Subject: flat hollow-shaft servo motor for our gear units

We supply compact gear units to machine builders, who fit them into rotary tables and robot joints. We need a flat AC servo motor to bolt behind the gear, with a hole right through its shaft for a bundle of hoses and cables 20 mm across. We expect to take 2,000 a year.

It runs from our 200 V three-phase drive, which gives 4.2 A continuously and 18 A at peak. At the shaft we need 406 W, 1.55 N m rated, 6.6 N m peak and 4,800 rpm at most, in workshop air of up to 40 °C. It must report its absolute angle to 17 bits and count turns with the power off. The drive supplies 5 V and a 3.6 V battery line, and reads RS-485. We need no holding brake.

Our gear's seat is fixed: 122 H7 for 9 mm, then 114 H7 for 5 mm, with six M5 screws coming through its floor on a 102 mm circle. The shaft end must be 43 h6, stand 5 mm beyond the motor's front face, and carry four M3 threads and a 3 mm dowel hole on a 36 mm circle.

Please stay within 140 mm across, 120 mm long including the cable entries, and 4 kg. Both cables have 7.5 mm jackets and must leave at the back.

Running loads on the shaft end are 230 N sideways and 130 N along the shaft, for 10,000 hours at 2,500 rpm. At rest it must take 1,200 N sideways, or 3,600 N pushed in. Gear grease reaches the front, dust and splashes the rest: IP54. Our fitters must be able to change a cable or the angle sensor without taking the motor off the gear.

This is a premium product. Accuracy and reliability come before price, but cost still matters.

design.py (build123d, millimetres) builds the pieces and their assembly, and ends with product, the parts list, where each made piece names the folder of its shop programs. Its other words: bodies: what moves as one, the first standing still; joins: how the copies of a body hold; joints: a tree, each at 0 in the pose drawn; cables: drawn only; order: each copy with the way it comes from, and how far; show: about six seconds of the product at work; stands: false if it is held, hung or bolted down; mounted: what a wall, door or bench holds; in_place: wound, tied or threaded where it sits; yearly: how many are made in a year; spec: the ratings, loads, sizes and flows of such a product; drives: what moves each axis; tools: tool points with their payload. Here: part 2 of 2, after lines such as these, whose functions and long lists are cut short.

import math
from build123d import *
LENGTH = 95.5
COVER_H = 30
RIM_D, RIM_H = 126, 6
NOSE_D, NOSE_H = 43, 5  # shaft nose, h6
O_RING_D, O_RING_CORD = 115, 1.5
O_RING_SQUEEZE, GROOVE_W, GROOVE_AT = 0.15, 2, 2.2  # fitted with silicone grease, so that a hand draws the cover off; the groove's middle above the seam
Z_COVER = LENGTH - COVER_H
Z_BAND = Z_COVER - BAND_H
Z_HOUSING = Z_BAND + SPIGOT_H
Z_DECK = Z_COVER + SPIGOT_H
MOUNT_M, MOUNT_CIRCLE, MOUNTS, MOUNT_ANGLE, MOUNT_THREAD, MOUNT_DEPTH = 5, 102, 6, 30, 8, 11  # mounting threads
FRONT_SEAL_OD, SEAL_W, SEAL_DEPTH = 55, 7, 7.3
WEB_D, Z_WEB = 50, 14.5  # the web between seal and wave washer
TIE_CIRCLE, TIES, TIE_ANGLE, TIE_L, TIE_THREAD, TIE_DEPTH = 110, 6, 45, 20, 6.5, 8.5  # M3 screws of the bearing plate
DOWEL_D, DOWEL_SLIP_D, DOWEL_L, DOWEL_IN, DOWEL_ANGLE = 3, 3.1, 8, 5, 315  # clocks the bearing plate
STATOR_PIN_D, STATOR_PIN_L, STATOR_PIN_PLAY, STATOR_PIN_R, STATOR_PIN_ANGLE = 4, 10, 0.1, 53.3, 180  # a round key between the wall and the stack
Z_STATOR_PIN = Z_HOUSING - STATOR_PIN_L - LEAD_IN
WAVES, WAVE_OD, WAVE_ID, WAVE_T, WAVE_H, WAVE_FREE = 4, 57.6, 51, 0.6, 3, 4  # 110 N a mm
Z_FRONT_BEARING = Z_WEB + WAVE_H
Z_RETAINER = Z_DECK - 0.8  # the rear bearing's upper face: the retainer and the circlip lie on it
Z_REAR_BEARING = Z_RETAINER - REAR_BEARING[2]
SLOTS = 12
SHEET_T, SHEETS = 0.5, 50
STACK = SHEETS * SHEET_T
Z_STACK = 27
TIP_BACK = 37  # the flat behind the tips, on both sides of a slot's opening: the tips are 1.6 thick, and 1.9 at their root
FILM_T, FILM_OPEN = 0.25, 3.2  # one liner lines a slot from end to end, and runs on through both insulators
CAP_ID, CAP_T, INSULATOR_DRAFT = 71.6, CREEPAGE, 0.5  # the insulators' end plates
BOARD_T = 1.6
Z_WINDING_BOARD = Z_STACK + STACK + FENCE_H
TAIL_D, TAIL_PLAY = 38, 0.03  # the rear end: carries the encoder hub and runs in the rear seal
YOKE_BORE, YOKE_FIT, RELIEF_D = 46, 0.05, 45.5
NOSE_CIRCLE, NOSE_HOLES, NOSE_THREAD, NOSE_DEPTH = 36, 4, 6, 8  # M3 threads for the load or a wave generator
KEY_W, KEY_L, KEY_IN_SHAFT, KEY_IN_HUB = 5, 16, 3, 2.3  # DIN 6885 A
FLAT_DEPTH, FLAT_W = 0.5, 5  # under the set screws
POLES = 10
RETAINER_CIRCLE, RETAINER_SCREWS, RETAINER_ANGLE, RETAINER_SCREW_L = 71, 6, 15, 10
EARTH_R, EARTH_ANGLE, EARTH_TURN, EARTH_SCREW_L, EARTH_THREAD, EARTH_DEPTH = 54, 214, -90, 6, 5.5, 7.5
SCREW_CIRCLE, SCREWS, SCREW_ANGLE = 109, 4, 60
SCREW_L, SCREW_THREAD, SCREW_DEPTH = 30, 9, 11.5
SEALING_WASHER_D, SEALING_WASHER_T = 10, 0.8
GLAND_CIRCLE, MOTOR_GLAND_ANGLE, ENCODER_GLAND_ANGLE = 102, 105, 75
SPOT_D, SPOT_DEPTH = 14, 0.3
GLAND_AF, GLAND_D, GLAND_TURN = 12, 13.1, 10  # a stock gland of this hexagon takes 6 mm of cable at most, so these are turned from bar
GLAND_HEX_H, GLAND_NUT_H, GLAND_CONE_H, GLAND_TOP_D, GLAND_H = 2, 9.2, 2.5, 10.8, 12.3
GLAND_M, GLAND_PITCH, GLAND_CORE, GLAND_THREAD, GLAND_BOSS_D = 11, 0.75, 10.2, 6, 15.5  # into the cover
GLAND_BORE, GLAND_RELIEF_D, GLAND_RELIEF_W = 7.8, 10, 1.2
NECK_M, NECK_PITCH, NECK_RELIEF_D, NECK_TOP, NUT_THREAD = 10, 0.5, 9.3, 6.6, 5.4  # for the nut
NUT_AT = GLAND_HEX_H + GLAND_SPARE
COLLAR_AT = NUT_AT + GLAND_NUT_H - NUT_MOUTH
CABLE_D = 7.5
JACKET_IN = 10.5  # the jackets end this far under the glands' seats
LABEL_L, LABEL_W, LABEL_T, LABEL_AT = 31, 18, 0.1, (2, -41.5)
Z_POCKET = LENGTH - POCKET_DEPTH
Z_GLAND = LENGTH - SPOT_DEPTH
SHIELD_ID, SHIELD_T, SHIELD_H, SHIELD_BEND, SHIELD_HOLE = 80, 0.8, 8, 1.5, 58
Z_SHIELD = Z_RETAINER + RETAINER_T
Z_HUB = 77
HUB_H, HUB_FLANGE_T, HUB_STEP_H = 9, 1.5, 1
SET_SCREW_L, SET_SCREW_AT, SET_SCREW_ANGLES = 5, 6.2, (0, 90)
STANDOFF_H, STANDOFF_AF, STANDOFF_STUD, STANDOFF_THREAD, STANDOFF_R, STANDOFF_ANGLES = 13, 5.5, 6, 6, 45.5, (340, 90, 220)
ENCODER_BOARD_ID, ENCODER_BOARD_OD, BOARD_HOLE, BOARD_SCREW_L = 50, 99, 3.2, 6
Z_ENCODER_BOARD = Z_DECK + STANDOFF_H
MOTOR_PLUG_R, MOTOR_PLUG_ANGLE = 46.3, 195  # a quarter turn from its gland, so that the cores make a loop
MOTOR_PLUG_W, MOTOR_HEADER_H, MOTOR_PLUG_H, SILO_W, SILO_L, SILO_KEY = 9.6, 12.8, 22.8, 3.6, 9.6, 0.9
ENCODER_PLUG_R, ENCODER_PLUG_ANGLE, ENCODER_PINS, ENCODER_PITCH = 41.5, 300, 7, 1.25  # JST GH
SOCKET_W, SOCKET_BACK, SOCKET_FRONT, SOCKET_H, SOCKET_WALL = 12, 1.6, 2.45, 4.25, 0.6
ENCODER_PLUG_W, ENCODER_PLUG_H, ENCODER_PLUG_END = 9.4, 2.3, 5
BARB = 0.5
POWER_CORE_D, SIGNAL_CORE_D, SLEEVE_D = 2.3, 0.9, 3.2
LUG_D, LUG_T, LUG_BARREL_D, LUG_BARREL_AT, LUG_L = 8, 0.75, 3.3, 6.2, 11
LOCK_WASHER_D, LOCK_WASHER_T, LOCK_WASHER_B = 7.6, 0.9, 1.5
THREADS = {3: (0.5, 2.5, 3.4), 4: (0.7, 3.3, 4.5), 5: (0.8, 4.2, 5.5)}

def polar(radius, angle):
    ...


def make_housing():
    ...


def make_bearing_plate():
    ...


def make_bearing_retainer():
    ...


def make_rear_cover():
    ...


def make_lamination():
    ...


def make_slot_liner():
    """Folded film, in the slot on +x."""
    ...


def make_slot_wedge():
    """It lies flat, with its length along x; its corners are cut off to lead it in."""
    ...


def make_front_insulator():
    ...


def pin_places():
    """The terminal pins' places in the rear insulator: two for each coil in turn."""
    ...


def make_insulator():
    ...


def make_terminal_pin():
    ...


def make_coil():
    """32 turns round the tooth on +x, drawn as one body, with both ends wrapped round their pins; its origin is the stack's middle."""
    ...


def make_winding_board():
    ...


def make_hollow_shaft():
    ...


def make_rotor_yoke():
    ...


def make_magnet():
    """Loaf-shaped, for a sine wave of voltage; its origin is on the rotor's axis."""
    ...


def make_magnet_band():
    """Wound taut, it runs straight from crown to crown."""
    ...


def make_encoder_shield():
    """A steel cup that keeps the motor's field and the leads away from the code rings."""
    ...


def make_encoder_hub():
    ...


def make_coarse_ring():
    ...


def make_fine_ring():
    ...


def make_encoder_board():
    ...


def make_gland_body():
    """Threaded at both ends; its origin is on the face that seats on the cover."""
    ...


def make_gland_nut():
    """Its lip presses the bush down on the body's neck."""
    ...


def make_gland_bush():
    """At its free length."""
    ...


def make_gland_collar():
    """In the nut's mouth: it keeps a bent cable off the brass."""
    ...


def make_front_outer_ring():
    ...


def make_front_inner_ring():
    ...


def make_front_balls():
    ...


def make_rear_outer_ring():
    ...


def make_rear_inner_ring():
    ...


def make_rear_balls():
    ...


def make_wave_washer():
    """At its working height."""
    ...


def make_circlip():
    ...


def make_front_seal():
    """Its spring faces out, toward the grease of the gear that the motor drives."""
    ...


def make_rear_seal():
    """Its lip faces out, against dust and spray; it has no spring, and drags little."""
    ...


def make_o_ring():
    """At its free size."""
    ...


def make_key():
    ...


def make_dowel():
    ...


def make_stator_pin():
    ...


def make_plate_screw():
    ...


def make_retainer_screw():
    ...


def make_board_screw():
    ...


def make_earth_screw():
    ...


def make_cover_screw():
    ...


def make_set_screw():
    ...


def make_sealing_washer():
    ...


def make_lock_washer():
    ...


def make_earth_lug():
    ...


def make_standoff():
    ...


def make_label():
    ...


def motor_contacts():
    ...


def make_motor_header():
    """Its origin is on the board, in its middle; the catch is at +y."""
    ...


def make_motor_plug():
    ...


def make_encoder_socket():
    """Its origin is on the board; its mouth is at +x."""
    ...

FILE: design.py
def make_encoder_plug():
    top, arm, hook = SOCKET_WALL + ENCODER_PLUG_H, SOCKET_H + 0.05, SOCKET_FRONT - 1.55
    with BuildPart() as plug:
        with Locations((SOCKET_WALL - SOCKET_BACK, 0, SOCKET_WALL)):
            Box(ENCODER_PLUG_END + SOCKET_BACK - SOCKET_WALL, ENCODER_PLUG_W, ENCODER_PLUG_H, align=(Align.MIN, Align.CENTER, Align.MIN))
        with BuildSketch(Plane.XZ):  # the latch
            Polygon((ENCODER_PLUG_END, top), (ENCODER_PLUG_END, arm + 0.4), (hook - 1.2, arm + 0.4), (hook - 1.2, arm), (hook, arm - BARB),
                    (hook, arm), (ENCODER_PLUG_END - 0.5, arm), (ENCODER_PLUG_END - 0.5, top), align=None)
        extrude(amount=ENCODER_PLUG_W / 4, both=True)
        with BuildSketch(Plane.YZ.offset(ENCODER_PLUG_END)):
            with Locations((0, SOCKET_WALL + ENCODER_PLUG_H / 2)), GridLocations(ENCODER_PITCH, 0, ENCODER_PINS, 1):
                Circle(SIGNAL_CORE_D / 2 + 0.05)
        extrude(amount=-2, mode=Mode.SUBTRACT)
    return plug.part


# ======== Places


def at(z, radius=0, angle=0, turn=0):
    """A place at that height, radius and angle, with its x axis pointing outward, then turned."""
    return Location((*polar(radius, angle), z), (0, 0, angle + turn))


def pattern(z, circle, count, first=0):
    return [at(z, circle / 2, first + 360 * k / count) for k in range(count)]


FLIP, OUTWARD = Rotation(180, 0, 0), Rotation(0, 90, 0)
GLAND_PLACES = [at(Z_GLAND, GLAND_CIRCLE / 2, angle, GLAND_TURN - angle) for angle in (MOTOR_GLAND_ANGLE, ENCODER_GLAND_ANGLE)]
MOTOR_PLUG_PLACE = at(Z_WINDING_BOARD + BOARD_T, MOTOR_PLUG_R, MOTOR_PLUG_ANGLE)
ENCODER_PLUG_PLACE = at(Z_ENCODER_BOARD + BOARD_T, ENCODER_PLUG_R, ENCODER_PLUG_ANGLE, 90)
LUG_PLACE = at(Z_DECK, EARTH_R, EARTH_ANGLE, EARTH_TURN)

if __name__ == "__main__":
    lamination, coil, magnet, o_ring = make_lamination(), make_coil(), make_magnet(), make_o_ring()
    slot_liner, slot_wedge, terminal_pin = make_slot_liner(), make_slot_wedge(), make_terminal_pin()
    plate_screw, retainer_screw, board_screw, cover_screw = make_plate_screw(), make_retainer_screw(), make_board_screw(), make_cover_screw()
    set_screw, standoff, sealing_washer = make_set_screw(), make_standoff(), make_sealing_washer()
    gland_body, gland_nut, gland_bush, gland_collar = make_gland_body(), make_gland_nut(), make_gland_bush(), make_gland_collar()
    assembly = Compound(children=[
        at(0) * make_housing(),  # Housing-1
        at(Z_BAND) * make_bearing_plate(),  # Bearing plate-1
        at(Z_COVER) * make_rear_cover(),  # Rear cover-1
        *[at(Z_STACK + k * SHEET_T) * lamination for k in range(SHEETS)],  # Lamination
        at(Z_STATOR_PIN, STATOR_PIN_R, STATOR_PIN_ANGLE) * make_stator_pin(),  # Stator pin-1
        at(Z_STACK) * FLIP * make_front_insulator(),  # Front insulator-1
        at(Z_STACK + STACK) * make_insulator(),  # Insulator-1
        *[at(Z_STACK + STACK) * place * terminal_pin for place in pin_places()],  # Terminal pin
        *[place * slot_liner for place in pattern(Z_STACK - CAP_T, 0, SLOTS, 180 / SLOTS)],  # Slot liner
        *[place * OUTWARD * slot_wedge for place in pattern(Z_STACK + STACK / 2, 2 * (TIP_BACK + FILM_T), SLOTS, 180 / SLOTS)],  # Slot wedge
        *[place * coil for place in pattern(Z_STACK + STACK / 2, 0, SLOTS)],  # Coil
        at(Z_WINDING_BOARD) * make_winding_board(),  # Winding board-1
        MOTOR_PLUG_PLACE * make_motor_header(),  # Motor header-1
        MOTOR_PLUG_PLACE * make_motor_plug(),  # Motor plug-1
        at(0) * make_hollow_shaft(),  # Hollow shaft-1
        at(Z_STACK + STACK / 2, YOKE_BORE / 2 - KEY_IN_SHAFT) * OUTWARD * make_key(),  # Key-1
        at(Z_STACK) * make_rotor_yoke(),  # Rotor yoke-1
        *[place * magnet for place in pattern(Z_STACK, 0, POLES)],  # Magnet
        at(Z_STACK) * make_magnet_band(),  # Magnet band-1
        at(Z_WEB) * make_wave_washer(),  # Wave washer-1
        at(Z_FRONT_BEARING) * make_front_outer_ring(),  # Front outer ring-1
        at(Z_FRONT_BEARING) * make_front_inner_ring(),  # Front inner ring-1
        at(Z_FRONT_BEARING) * make_front_balls(),  # Front balls-1
        at(Z_REAR_BEARING) * make_rear_outer_ring(),  # Rear outer ring-1
        at(Z_REAR_BEARING) * make_rear_inner_ring(),  # Rear inner ring-1
        at(Z_REAR_BEARING) * make_rear_balls(),  # Rear balls-1
        at(Z_RETAINER) * make_circlip(),  # Circlip-1
        at(NOSE_H + SEAL_DEPTH) * FLIP * make_front_seal(),  # Front seal-1
        at(LENGTH - SEAL_DEPTH) * make_rear_seal(),  # Rear seal-1
        *[at(z + GROOVE_AT) * o_ring for z in (Z_BAND, Z_COVER)],  # O-ring
        at(Z_HOUSING - DOWEL_IN, TIE_CIRCLE / 2, DOWEL_ANGLE) * make_dowel(),  # Dowel-1
        *[place * plate_screw for place in pattern(Z_DECK, TIE_CIRCLE, TIES, TIE_ANGLE)],  # Plate screw
        at(Z_RETAINER, 0, RETAINER_ANGLE) * make_bearing_retainer(),  # Bearing retainer-1
        at(Z_SHIELD, 0, RETAINER_ANGLE) * make_encoder_shield(),  # Encoder shield-1
        *[place * retainer_screw for place in pattern(Z_SHIELD + SHIELD_T, RETAINER_CIRCLE, RETAINER_SCREWS, RETAINER_ANGLE)],  # Retainer screw
        at(Z_HUB) * make_encoder_hub(),  # Encoder hub-1
        at(Z_HUB + HUB_FLANGE_T + HUB_STEP_H) * make_coarse_ring(),  # Coarse ring-1
        at(Z_HUB + HUB_FLANGE_T) * make_fine_ring(),  # Fine ring-1
        *[at(Z_HUB + SET_SCREW_AT, TAIL_D / 2 - FLAT_DEPTH + SET_SCREW_L, angle) * OUTWARD * set_screw for angle in SET_SCREW_ANGLES],  # Set screw
        *[at(Z_DECK, STANDOFF_R, angle) * standoff for angle in STANDOFF_ANGLES],  # Standoff
        at(Z_ENCODER_BOARD) * make_encoder_board(),  # Encoder board-1
        *[at(Z_ENCODER_BOARD + BOARD_T, STANDOFF_R, angle) * board_screw for angle in STANDOFF_ANGLES],  # Board screw
        ENCODER_PLUG_PLACE * make_encoder_socket(),  # Encoder socket-1
        ENCODER_PLUG_PLACE * make_encoder_plug(),  # Encoder plug-1
        LUG_PLACE * make_earth_lug(),  # Earth lug-1
        at(Z_DECK + LUG_T, EARTH_R, EARTH_ANGLE) * make_lock_washer(),  # Lock washer-1
        at(Z_DECK + LUG_T + LOCK_WASHER_T, EARTH_R, EARTH_ANGLE) * make_earth_screw(),  # Earth screw-1
        *[place * gland_body for place in GLAND_PLACES],  # Gland body
        *[place * at(NECK_TOP) * gland_bush for place in GLAND_PLACES],  # Gland bush
        *[place * at(NUT_AT) * gland_nut for place in GLAND_PLACES],  # Gland nut
        *[place * at(COLLAR_AT) * gland_collar for place in GLAND_PLACES],  # Gland collar
        *[place * sealing_washer for place in pattern(Z_POCKET, SCREW_CIRCLE, SCREWS, SCREW_ANGLE)],  # Sealing washer
        *[place * cover_screw for place in pattern(Z_POCKET + SEALING_WASHER_T, SCREW_CIRCLE, SCREWS, SCREW_ANGLE)],  # Cover screw
        Location((*LABEL_AT, LENGTH)) * make_label(),  # Label-1
    ])


# ======== Cables


def spot(place, point, way):
    """A cable's point and direction, given in a placed piece's own coordinates."""
    start = (place * Pos(*point)).position
    return ["frame", list(start), list((place * Pos(*point) * Pos(*way)).position - start)]


def along(points):
    """All but the first and the last of these points, each with the direction halfway between its two legs."""
    legs = [(b - a).normalized() for a, b in zip(points, points[1:])]
    return [["frame", list(point), list((a + b).normalized())] for point, a, b in zip(points[1:], legs, legs[1:])]


def trailing(gland, course):
    """A jacketed cable from the inner end of its gland out along a course of points."""
    points = [(gland * at(GLAND_H)).position, *map(Vector, course)]
    through = [spot(gland, (0, 0, -JACKET_IN), (0, 0, 1)), spot(gland, (0, 0, COLLAR_AT), (0, 0, 1)), *along([*points, 2 * points[-1] - points[-2]])]
    return {"d": CABLE_D, "finish": "#15161c rubber", "through": through}


def lead(d, colour, start, course, end):
    """A lead under the cover, between two spots, by places (height, radius, angle)."""
    ahead, behind = (Vector(point) + Vector(way) * reach * d for (_, point, way), reach in ((start, 3), (end, -3)))
    return {"d": d, "finish": f"{colour} plastic", "through": [start, *along([ahead, *(at(*place).position for place in course), behind]), end]}


MOTOR_JACKET_END, ENCODER_JACKET_END = (at(Z_GLAND - JACKET_IN, GLAND_CIRCLE / 2, angle) for angle in (MOTOR_GLAND_ANGLE, ENCODER_GLAND_ANGLE))
SLEEVE_END = at(80, 47, 39) * Rotation(-35, 0, 0)  # it climbs toward the encoder board
MOTOR_CABLE_COURSE = [(-17, 45, 119), (-28, 39, 129), (-43, 40, 130), (-59, 47, 120), (-74, 53, 103), (-82, 50, 86), (-83, 39, 68), (-78, 24, 46), (-72, 5, 24),
                      (-69, -16, 10), (-73, -40, 4), (-85, -59, 4), (-108, -76, 4), (-134, -68, 4), (-134, -39, 4), (-108, -19, 4), (-91, -7, 4), (-76, 9, 4),
                      (-68, 33, 4), (-73, 58, 4), (-86, 76, 4), (-104, 87, 4), (-122, 91, 4)]
ENCODER_CABLE_COURSE = [(9, 48, 120), (-2, 47, 128), (-15, 49, 127), (-27, 52, 117), (-41, 52, 102), (-53, 42, 90), (-61, 24, 79), (-65, 4, 70), (-66, -17, 58),
                        (-68, -36, 42), (-73, -53, 26), (-81, -72, 10), (-101, -93, 4), (-134, -94, 4), (-156, -64, 4), (-145, -25, 4), (-113, 6, 4), (-102, 34, 4),
                        (-107, 54, 4), (-124, 70, 4)]
# Service loops: with its cables clamped, the cover lifts 50 mm straight up before a lead is taut, the earth core last.
POWER_CORES = {  # U, V and W: colour, place in the jacket, course
    "red": ((1.2, 1.2), [(75.5, 52, 125), (84.5, 47.5, 142), (87, 48.5, 159), (86.5, 54, 172), (88, 55.5, 180), (90.5, 53, 189)]),
    "white": ((-1.2, -1.2), [(72.5, 53, 115), (74, 52.5, 128), (81.5, 47, 143), (85, 45, 152), (88.5, 44, 165), (90.5, 46, 183)]),
    "black": ((-1.2, 1.2), [(73, 50, 117), (73.5, 51, 138), (77.5, 48.5, 150), (81, 46.5, 157), (86.5, 43, 167), (90.5, 41.5, 180)]),
}
EARTH_CORE = ((1.2, -1.2), [(73, 56, 113), (73.5, 55.5, 129), (79.5, 47.5, 146), (90.5, 53.5, 165), (84.5, 53, 184), (79.5, 55, 190)])
SLEEVE_COURSE, SIGNAL_COURSE = [(74, 47, 62)], [(88.2, 45, 16), (88.4, 43, 350), (88, 43.5, 328)]
SIGNAL_CORES = {"red": (0.9, 0.2), "black": (0.6, -0.7), "yellow": (0.3, 0.9), "blue": (0, 0), "orange": (-0.3, -0.9), "grey": (-0.6, 0.7), "green": (-0.9, -0.2)}  # outward and up, in the bundle


# ======== Product


def copies(name, count):
    return [f"{name}-{k + 1}" for k in range(count)]


def thread(male, d, start, end, pitch=None):
    return {"male": male, "d": d, "pitch": pitch or THREADS[d][0], "from": list(start), "to": list(end)}


def gland_thread(male, z_from, z_to, centre=(0, 0)):
    return thread(male, GLAND_M, (*centre, z_from), (*centre, z_to), GLAND_PITCH)


def neck_thread(male, z_from, z_to):
    return thread(male, NECK_M, (0, 0, z_from), (0, 0, z_to), NECK_PITCH)


def bought(name, material, finish, grams, **more):
    return {"bought": name, "material": material, "finish": finish, "grams": grams, **more}


def from_rear(names, travel):
    return {"put": names, "from": [0, 0, 1], "travel": travel}


def from_front(names, travel):
    return {"put": names, "from": [0, 0, -1], "travel": travel}


def from_side(name, angle, travel):
    return {"put": [name], "from": [*polar(1, angle), 0], "travel": travel}


FRONT_BEARING_NAME = "deep groove ball bearing 6809-2Z, 45 x 58 x 7, 6.2 kN"
REAR_BEARING_NAME = "deep groove ball bearing 6908-2Z, 40 x 62 x 12, 13.7 kN"
LAMINATIONS, COILS, MAGNETS = copies("Lamination", SHEETS), copies("Coil", SLOTS), copies("Magnet", POLES)
LINERS, WEDGES, PINS = copies("Slot liner", SLOTS), copies("Slot wedge", SLOTS), copies("Terminal pin", 2 * SLOTS)

product = {
    "name": "Hollow-shaft pancake AC servo motor, frame 12, 200 V 406 W",
    "yearly": 2000,
    "pieces": {
        "Housing": {"folder": "housing", "material": "aluminium A356", "finish": "#a9adb6 cast aluminium"},
        "Bearing plate": {"folder": "bearing_plate", "material": "aluminium 6061-T6", "finish": "#e4e7ec aluminium"},
        "Rear cover": {"folder": "rear_cover", "material": "aluminium A380", "finish": "#b2b7c1 cast aluminium", "threads": [
            gland_thread(False, COVER_H - SPOT_DEPTH, COVER_H - SPOT_DEPTH - GLAND_THREAD, polar(GLAND_CIRCLE / 2, angle)) for angle in (MOTOR_GLAND_ANGLE, ENCODER_GLAND_ANGLE)]},
        "Lamination": {"folder": "lamination", "material": "electrical steel M400-50A", "finish": "steel"},
        "Insulator": {"folder": "insulator", "material": "PBT-GF30 V0", "finish": "black plastic"},
        "Front insulator": {"folder": "front_insulator", "material": "PBT-GF30 V0", "finish": "black plastic"},
        "Slot liner": {"folder": "slot_liner", "material": "PET", "finish": "#f1eee2 plastic"},
        "Slot wedge": {"folder": "slot_wedge", "material": "PET", "finish": "#f1eee2 plastic"},
        "Winding board": {"folder": "winding_board", "material": "FR4", "finish": "green"},
        "Hollow shaft": {"folder": "hollow_shaft", "material": "stainless steel 420", "finish": "stainless steel"},
        "Rotor yoke": {"folder": "rotor_yoke", "material": "structural steel S355", "finish": "blackened steel"},
        "Bearing retainer": {"folder": "bearing_retainer", "material": "structural steel S355", "finish": "zinc steel"},
        "Encoder shield": {"folder": "encoder_shield", "material": "steel DC01", "finish": "zinc steel"},
        "Encoder hub": {"folder": "encoder_hub", "material": "aluminium 6061-T6", "finish": "aluminium"},
        "Encoder board": {"folder": "encoder_board", "material": "FR4", "finish": "green"},
        "Gland body": {"folder": "gland_body", "material": "brass C360", "finish": "#a39c98 nickel", "threads": [
            gland_thread(True, -GLAND_RELIEF_W, -GLAND_THREAD), neck_thread(True, GLAND_HEX_H + GLAND_RELIEF_W, NECK_TOP)]},
        "Gland nut": {"folder": "gland_nut", "material": "brass C360", "finish": "#a39c98 nickel", "threads": [neck_thread(False, 0, NUT_THREAD)]},
        "Gland bush": {"folder": "gland_bush", "material": "rubber NBR", "finish": "black rubber"},
        "Gland collar": {"folder": "gland_collar", "material": "rubber NBR", "finish": "black rubber"},
        "Coil": bought("enamelled copper winding wire 0.85 mm, grade 2, 32 turns, 0.088 ohm", "copper", "copper", 15),
        "Terminal pin": bought("nail-head terminal pin 1 x 9.2, tinned phosphor bronze", "phosphor bronze", "tin", 0.06),
        "Magnet": bought("neodymium loaf magnet N42SH, 17 x 3.8 x 25, crown R18, nickel-plated", "neodymium", "nickel", 10),
        "Magnet band": bought("glass-fibre banding tape in epoxy, 0.2 mm", "glass fibre", "#d8c98a plastic", 2),
        "Front outer ring": bought(FRONT_BEARING_NAME, "bearing steel", "ground steel", 19),
        "Front inner ring": bought(FRONT_BEARING_NAME, "bearing steel", "ground steel", 15),
        "Front balls": bought(FRONT_BEARING_NAME, "bearing steel", "chrome", 5),
        "Rear outer ring": bought(REAR_BEARING_NAME, "bearing steel", "ground steel", 55),
        "Rear inner ring": bought(REAR_BEARING_NAME, "bearing steel", "ground steel", 38),
        "Rear balls": bought(REAR_BEARING_NAME, "bearing steel", "chrome", 19),
        "Wave washer": bought(f"wave spring washer for bearing 6809, {WAVE_OD} x {WAVE_ID} x {WAVE_T}, free height {WAVE_FREE}, 110 N", "spring steel", "bright steel", 2.7),
        "Circlip": bought("shaft circlip DIN 471 40 x 1.75, groove 37.5 x 1.85", "spring steel", "blackened spring steel", 6, flexible=True),
        "Key": bought("parallel key DIN6885 A 5 x 5 x 16, steel C45", "steel C45", "bright steel", 2.9),
        "Dowel": {"bought": f"ISO2338 {DOWEL_D}x{DOWEL_L}"},
        "Stator pin": {"bought": f"ISO2338 {STATOR_PIN_D}x{STATOR_PIN_L}"},
        "Front seal": bought("rotary shaft seal 43 x 55 x 7, type A, FKM", "rubber FKM", "black rubber", 11),
        "Rear seal": bought("rotary shaft seal 38 x 50 x 7, type VC, single lip without spring, FKM", "rubber FKM", "black rubber", 9),
        "O-ring": {"bought": f"ORING {O_RING_D}x{O_RING_CORD}", "material": "rubber NBR"},
        "Plate screw": {"bought": f"ISO4762 M3x{TIE_L}", "finish": "blackened steel"},
        "Retainer screw": {"bought": f"ISO7380 M3x{RETAINER_SCREW_L}"},
        "Board screw": {"bought": f"ISO7380 M3x{BOARD_SCREW_L}"},
        "Earth screw": {"bought": f"ISO7380 M4x{EARTH_SCREW_L}"},
        "Cover screw": {"bought": f"ISO7380 M4x{SCREW_L}", "finish": "blackened steel"},
        "Set screw": {"bought": f"ISO4026 M3x{SET_SCREW_L}", "finish": "blackened steel"},
        "Sealing washer": bought("rubber-coated steel sealing washer M4, 4.1 x 10 x 0.8", "steel", "blackened steel", 0.4),
        "Lock washer": bought("spring lock washer M4, DIN 127 B, 4.1 x 7.6 x 0.9", "zinc steel", "zinc steel", 0.2),
        "Earth lug": bought("bare crimp ring terminal M4 for the earth wire, 0.5-1.5 mm2", "copper, tinned", "tin", 0.6),
        "Standoff": bought("male-female hexagon standoff M3 x 13 + 6, 5.5 across flats, brass", "brass", "brass", 2.7, threads=[
            thread(True, 3, (0, 0, 0), (0, 0, -STANDOFF_STUD)), thread(False, 3, (0, 0, STANDOFF_H), (0, 0, STANDOFF_H - STANDOFF_THREAD))]),
        "Coarse ring": bought("encoder ring magnet 59 x 48 x 1.5, bonded ferrite, 2 poles", "bonded ferrite", "#4a4038 plastic", 5),
        "Fine ring": bought("encoder ring magnet 73 x 64 x 2.5, bonded neodymium, 64 poles", "bonded neodymium", "#4a4038 plastic", 14),
        "Motor header": bought("keyed power connector Molex Mini-Fit Max, upright header, 2 x 2 poles, 600 V 20 A, 105 C", "PA6", "black plastic", 1.6),
        "Motor plug": bought("keyed power connector Molex Mini-Fit Max, latching crimp plug, 2 x 2 poles, for 1.5 mm2, 600 V 20 A, 105 C", "PA6", "black plastic", 2),
        "Encoder socket": bought("keyed socket JST SM07B-GHS-TB, 7 poles, 50 V 1 A", "PA6", "#e8dfc4 plastic", 0.3),
        "Encoder plug": bought("latching crimp plug JST GHR-07V-S, 7 poles, 50 V 1 A", "PA6", "white plastic", 0.2),
        "Label": bought("self-adhesive polyester rating label 31 x 18, left blank", "PET", "#e9ebf2 plastic", 0.1),
    },
    "bodies": {
        "frame": ["Housing-1"],
        "rotor": ["Hollow shaft-1", "Key-1", "Rotor yoke-1", *MAGNETS, "Magnet band-1", "Front inner ring-1", "Front balls-1", "Rear inner ring-1", "Rear balls-1",
                  "Circlip-1", "Encoder hub-1", "Coarse ring-1", "Fine ring-1", *copies("Set screw", 2)],
    },
    "joins": [
        *[[lower, upper, "glue"] for lower, upper in zip(LAMINATIONS, LAMINATIONS[1:])],  # their bonding varnish, baked under a press, makes one core of them
        *[[lamination, "Housing-1", "press"] for lamination in LAMINATIONS],
        ["Front insulator-1", LAMINATIONS[0], "glue"], ["Insulator-1", LAMINATIONS[-1], "glue"],  # these, the liners, wedges and coils by the winding's varnish
        *[[liner, other, "glue"] for liner, wedge in zip(LINERS, WEDGES) for other in ("Insulator-1", wedge)],
        *[[coil, insulator, "glue"] for coil in COILS for insulator in ("Front insulator-1", "Insulator-1")],
        *[["Insulator-1", pin, "overmould"] for pin in PINS],
        *[[pin, other, "solder"] for k, pin in enumerate(PINS) for other in (COILS[k // 2], "Winding board-1")],
        ["Motor header-1", "Winding board-1", "solder"], ["Motor plug-1", "Motor header-1", "snap"],
        ["Encoder socket-1", "Encoder board-1", "solder"], ["Encoder plug-1", "Encoder socket-1", "snap"],
        # the yoke is shrunk on hot, before its magnets
        ["Rotor yoke-1", "Hollow shaft-1", "press"], ["Front inner ring-1", "Hollow shaft-1", "press"], ["Rear inner ring-1", "Hollow shaft-1", "press"],
        *[[magnet, other, "glue"] for magnet in MAGNETS for other in ("Rotor yoke-1", "Magnet band-1")],
        ["Coarse ring-1", "Encoder hub-1", "glue"], ["Fine ring-1", "Encoder hub-1", "glue"],
        # the seals' oversize and the dowel's m6 come with them as bought; they are drawn at their nominal sizes
        ["Front seal-1", "Housing-1", "press"], ["Rear seal-1", "Rear cover-1", "press"], ["Dowel-1", "Housing-1", "press"],
        *[[body, "Rear cover-1", "glue"] for body in copies("Gland body", 2)],  # thread sealant
        *[[collar, nut, "glue"] for collar, nut in zip(copies("Gland collar", 2), copies("Gland nut", 2))],
        # the screws inside, the set screws and the standoffs go in with medium thread locker, which lets go under a key: no join is listed for it
        ["Label-1", "Rear cover-1", "glue"],
    ],
    "joints": [{"name": "shaft", "type": "hinge", "on": "frame", "moves": "rotor", "at": [0, 0, Z_STACK + STACK / 2], "axis": [0, 0, 1]}],
    # 0.46 N m/A cold. Hot, the air gap gives 1.83 N m at 4.2 A and 7.5 N m at 18 A. At the rated 2,500 rpm the front seal takes 0.10 N m, the iron 0.07,
    # the rear seal 0.04 and the bearings 0.03, which leaves 1.59 at the shaft. The speed is the most, 4,800 rpm, at 134 V of back-EMF. No gear and no brake.
    "drives": [{"joint": "shaft", "by": ["Coil-1", "Magnet-1"], "rated": 1.55, "peak": 6.6, "speed": 4800 * 6, "brake": False}],
    "tools": [{"on": "Hollow shaft-1", "at": [0, 0, 0], "payload_kg": 13}],

    # Supplies, all from the outside servo drive, which also holds the fuses, the overload trip and the stop circuit, and removes the motor's power on a stop:
    #   200 V three-phase, 4.2 A rated, 18 A peak: motor cable (4 x 1.5 mm2, 18 A), motor plug (20 A), winding board, 12 coils in star
    #   protective earth: the motor cable's fourth core, to the lug on the bearing plate
    #   5 V, 0.1 A: encoder cable (red, black), encoder plug, 3.3 V regulator for 12 Hall sensors, controller and line driver
    #   3.6 V battery, for the turn counter: encoder cable (orange, grey), through a diode to the same regulator; a reservoir behind it feeds the sensors' bursts
    #   position: RS-485 at 2.5 Mbit/s on the encoder cable (yellow, blue), clamped at the socket; its screen goes to the frame through the board, and is drawn as a green core
    "cables": [
        trailing(GLAND_PLACES[0], MOTOR_CABLE_COURSE),
        trailing(GLAND_PLACES[1], ENCODER_CABLE_COURSE),
        *[lead(POWER_CORE_D, colour, spot(MOTOR_JACKET_END, (*place, 0), (0, 0, -1)), course, spot(MOTOR_PLUG_PLACE, (*contact, MOTOR_PLUG_H - 1.5), (0, 0, -1)))
          for (colour, (place, course)), contact in zip(POWER_CORES.items(), motor_contacts())],
        lead(POWER_CORE_D, "green", spot(MOTOR_JACKET_END, (*EARTH_CORE[0], 0), (0, 0, -1)), EARTH_CORE[1], spot(LUG_PLACE, (LUG_L, 0, LUG_BARREL_D / 2), (-1, 0, 0))),
        # the encoder's seven cores dip in a braided sleeve, which can't slip between shield and board to the code rings; then they run over the board
        lead(SLEEVE_D, "grey", spot(ENCODER_JACKET_END, (0, 0, 0), (0, 0, -1)), SLEEVE_COURSE, spot(SLEEVE_END, (0, 0, 0), (0, -1, 0))),
        *[lead(SIGNAL_CORE_D, colour, spot(SLEEVE_END, (out, 0, up), (0, -1, 0)), [(z + up, radius + out, angle) for z, radius, angle in SIGNAL_COURSE],
               spot(ENCODER_PLUG_PLACE, (ENCODER_PLUG_END - 0.5, (k - 3) * ENCODER_PITCH, SOCKET_WALL + ENCODER_PLUG_H / 2), (-1, 0, 0)))
          for k, (colour, (out, up)) in enumerate(SIGNAL_CORES.items())],
    ],
    "order": [
        # the sheets are stacked on an expanding mandrel, with a blade in the notch, and baked
        {"group": "core", "steps": [from_rear([lamination], 5) for lamination in LAMINATIONS]},
        {"group": "terminal ring", "steps": [{"put": PINS}, from_front(["Insulator-1"], 10)]},  # the pins stand in the mould
        {"group": "star board", "steps": [{"put": ["Winding board-1"]}, from_rear(["Motor header-1"], 10)]},
        {"group": "stator", "steps": [
            {"put": ["@core"]}, from_front(["Front insulator-1"], 10), from_rear(["@terminal ring"], 10), from_rear(LINERS, 40),
            {"put": COILS, "in_place": "wound"}, from_rear(WEDGES, 40),
            from_rear(["@star board"], 10)]},
        {"group": "end plate", "steps": [
            {"put": ["Bearing plate-1"]}, from_rear(["Rear inner ring-1", "Rear balls-1", "Rear outer ring-1"], 20),
            from_rear(["Bearing retainer-1"], 10), from_rear(["Encoder shield-1"], 15), from_rear(copies("Retainer screw", RETAINER_SCREWS), 20)]},
        {"group": "rotor", "steps": [
            {"put": ["Hollow shaft-1"]}, from_side("Key-1", 0, 10), from_rear(["Rotor yoke-1"], 75),
            *[from_side(magnet, 360 * k / POLES, 15) for k, magnet in enumerate(MAGNETS)],
            {"put": ["Magnet band-1"], "in_place": "wound"},
            from_front(["Front inner ring-1", "Front balls-1", "Front outer ring-1"], 30),
            # the shaft stands on its nose, and a tube presses on the inner ring alone, down to the shoulder
            from_rear(["@end plate"], 50), from_rear(["Circlip-1"], 30)]},
        {"group": "code wheel", "steps": [{"put": ["Encoder hub-1"]}, from_rear(["Fine ring-1", "Coarse ring-1"], 15)]},
        {"group": "encoder", "steps": [{"put": ["Encoder board-1"]}, from_rear(["Encoder socket-1"], 10)]},
        {"group": "gland nut 1", "steps": [{"put": ["Gland nut-1"]}, from_rear(["Gland collar-1"], 5)]},
        {"group": "gland nut 2", "steps": [{"put": ["Gland nut-2"]}, from_rear(["Gland collar-2"], 5)]},
        # both cables, with plugs and lug crimped on, are drawn through from inside and clamped here; the bushes are greased outside
        {"group": "cover", "steps": [
            {"put": ["Rear cover-1"]}, from_rear(["Rear seal-1"], 12), from_rear(copies("Gland body", 2), 12),
            from_rear(copies("Gland bush", 2), 12), from_rear(["@gland nut 1"], 15), from_rear(["@gland nut 2"], 15)]},
        {"put": ["Housing-1"]},
        from_rear(["Stator pin-1"], 15), from_rear(["@stator"], 45),
        from_rear(["Wave washer-1"], 65), from_rear(["Dowel-1"], 10), from_rear(["O-ring-1"], 50),
        # the rotor comes down between two centres in the bore's chamfers, in a fixture that holds the housing by its pilot: the magnets can't draw it to the teeth
        from_rear(["@rotor"], 80), from_rear(copies("Plate screw", TIES), 25),
        from_rear(["@code wheel"], 25), *[from_side(f"Set screw-{k + 1}", angle, 8) for k, angle in enumerate(SET_SCREW_ANGLES)],
        from_rear(copies("Standoff", 3), 20), from_rear(["@encoder"], 20), from_rear(copies("Board screw", 3), 12), from_rear(["O-ring-2"], 35),
        # the cover lies alongside for the earth screw, and is held over the motor for the plugs
        from_rear(["Earth lug-1"], 15), from_rear(["Lock washer-1"], 15), from_rear(["Earth screw-1"], 20),
        from_rear(["Motor plug-1"], 20), from_side("Encoder plug-1", ENCODER_PLUG_ANGLE + 90, 8),
        from_rear(["@cover"], 40), from_rear(copies("Sealing washer", SCREWS), 10), from_rear(copies("Cover screw", SCREWS), 35),
        from_front(["Front seal-1"], 15), from_rear(["Label-1"], 10),
    ],
    "show": [{"move": {"shaft": 90}, "seconds": 0.8}, {"move": {"shaft": 225}, "seconds": 0.8}, {"move": {"shaft": -135}, "seconds": 1.4},
             {"move": {"shaft": 1080}, "seconds": 3, "steady": True}],
    "stands": False,
    "mounted": ["Housing-1"],
    "spec": {
        "size": [RIM_D, RIM_D, None], "grams": 3400, "volts": 200, "watts": 406, "ip": 54,
        "mates": [["Housing-1", f"PCD {MOUNT_CIRCLE}"], ["Hollow shaft-1", f"PCD {NOSE_CIRCLE}"]],
        "loads": [{"on": "Hollow shaft-1", "newtons": 1200, "way": [1, 0, 0], "at": [0, 0, NOSE_H / 2]},  # the most at rest
                  {"on": "Hollow shaft-1", "newtons": 3600, "way": [0, 0, 1], "at": [0, 0, 0]},
                  {"joint": "shaft", "newton_metres": 6.6}],
    },
}
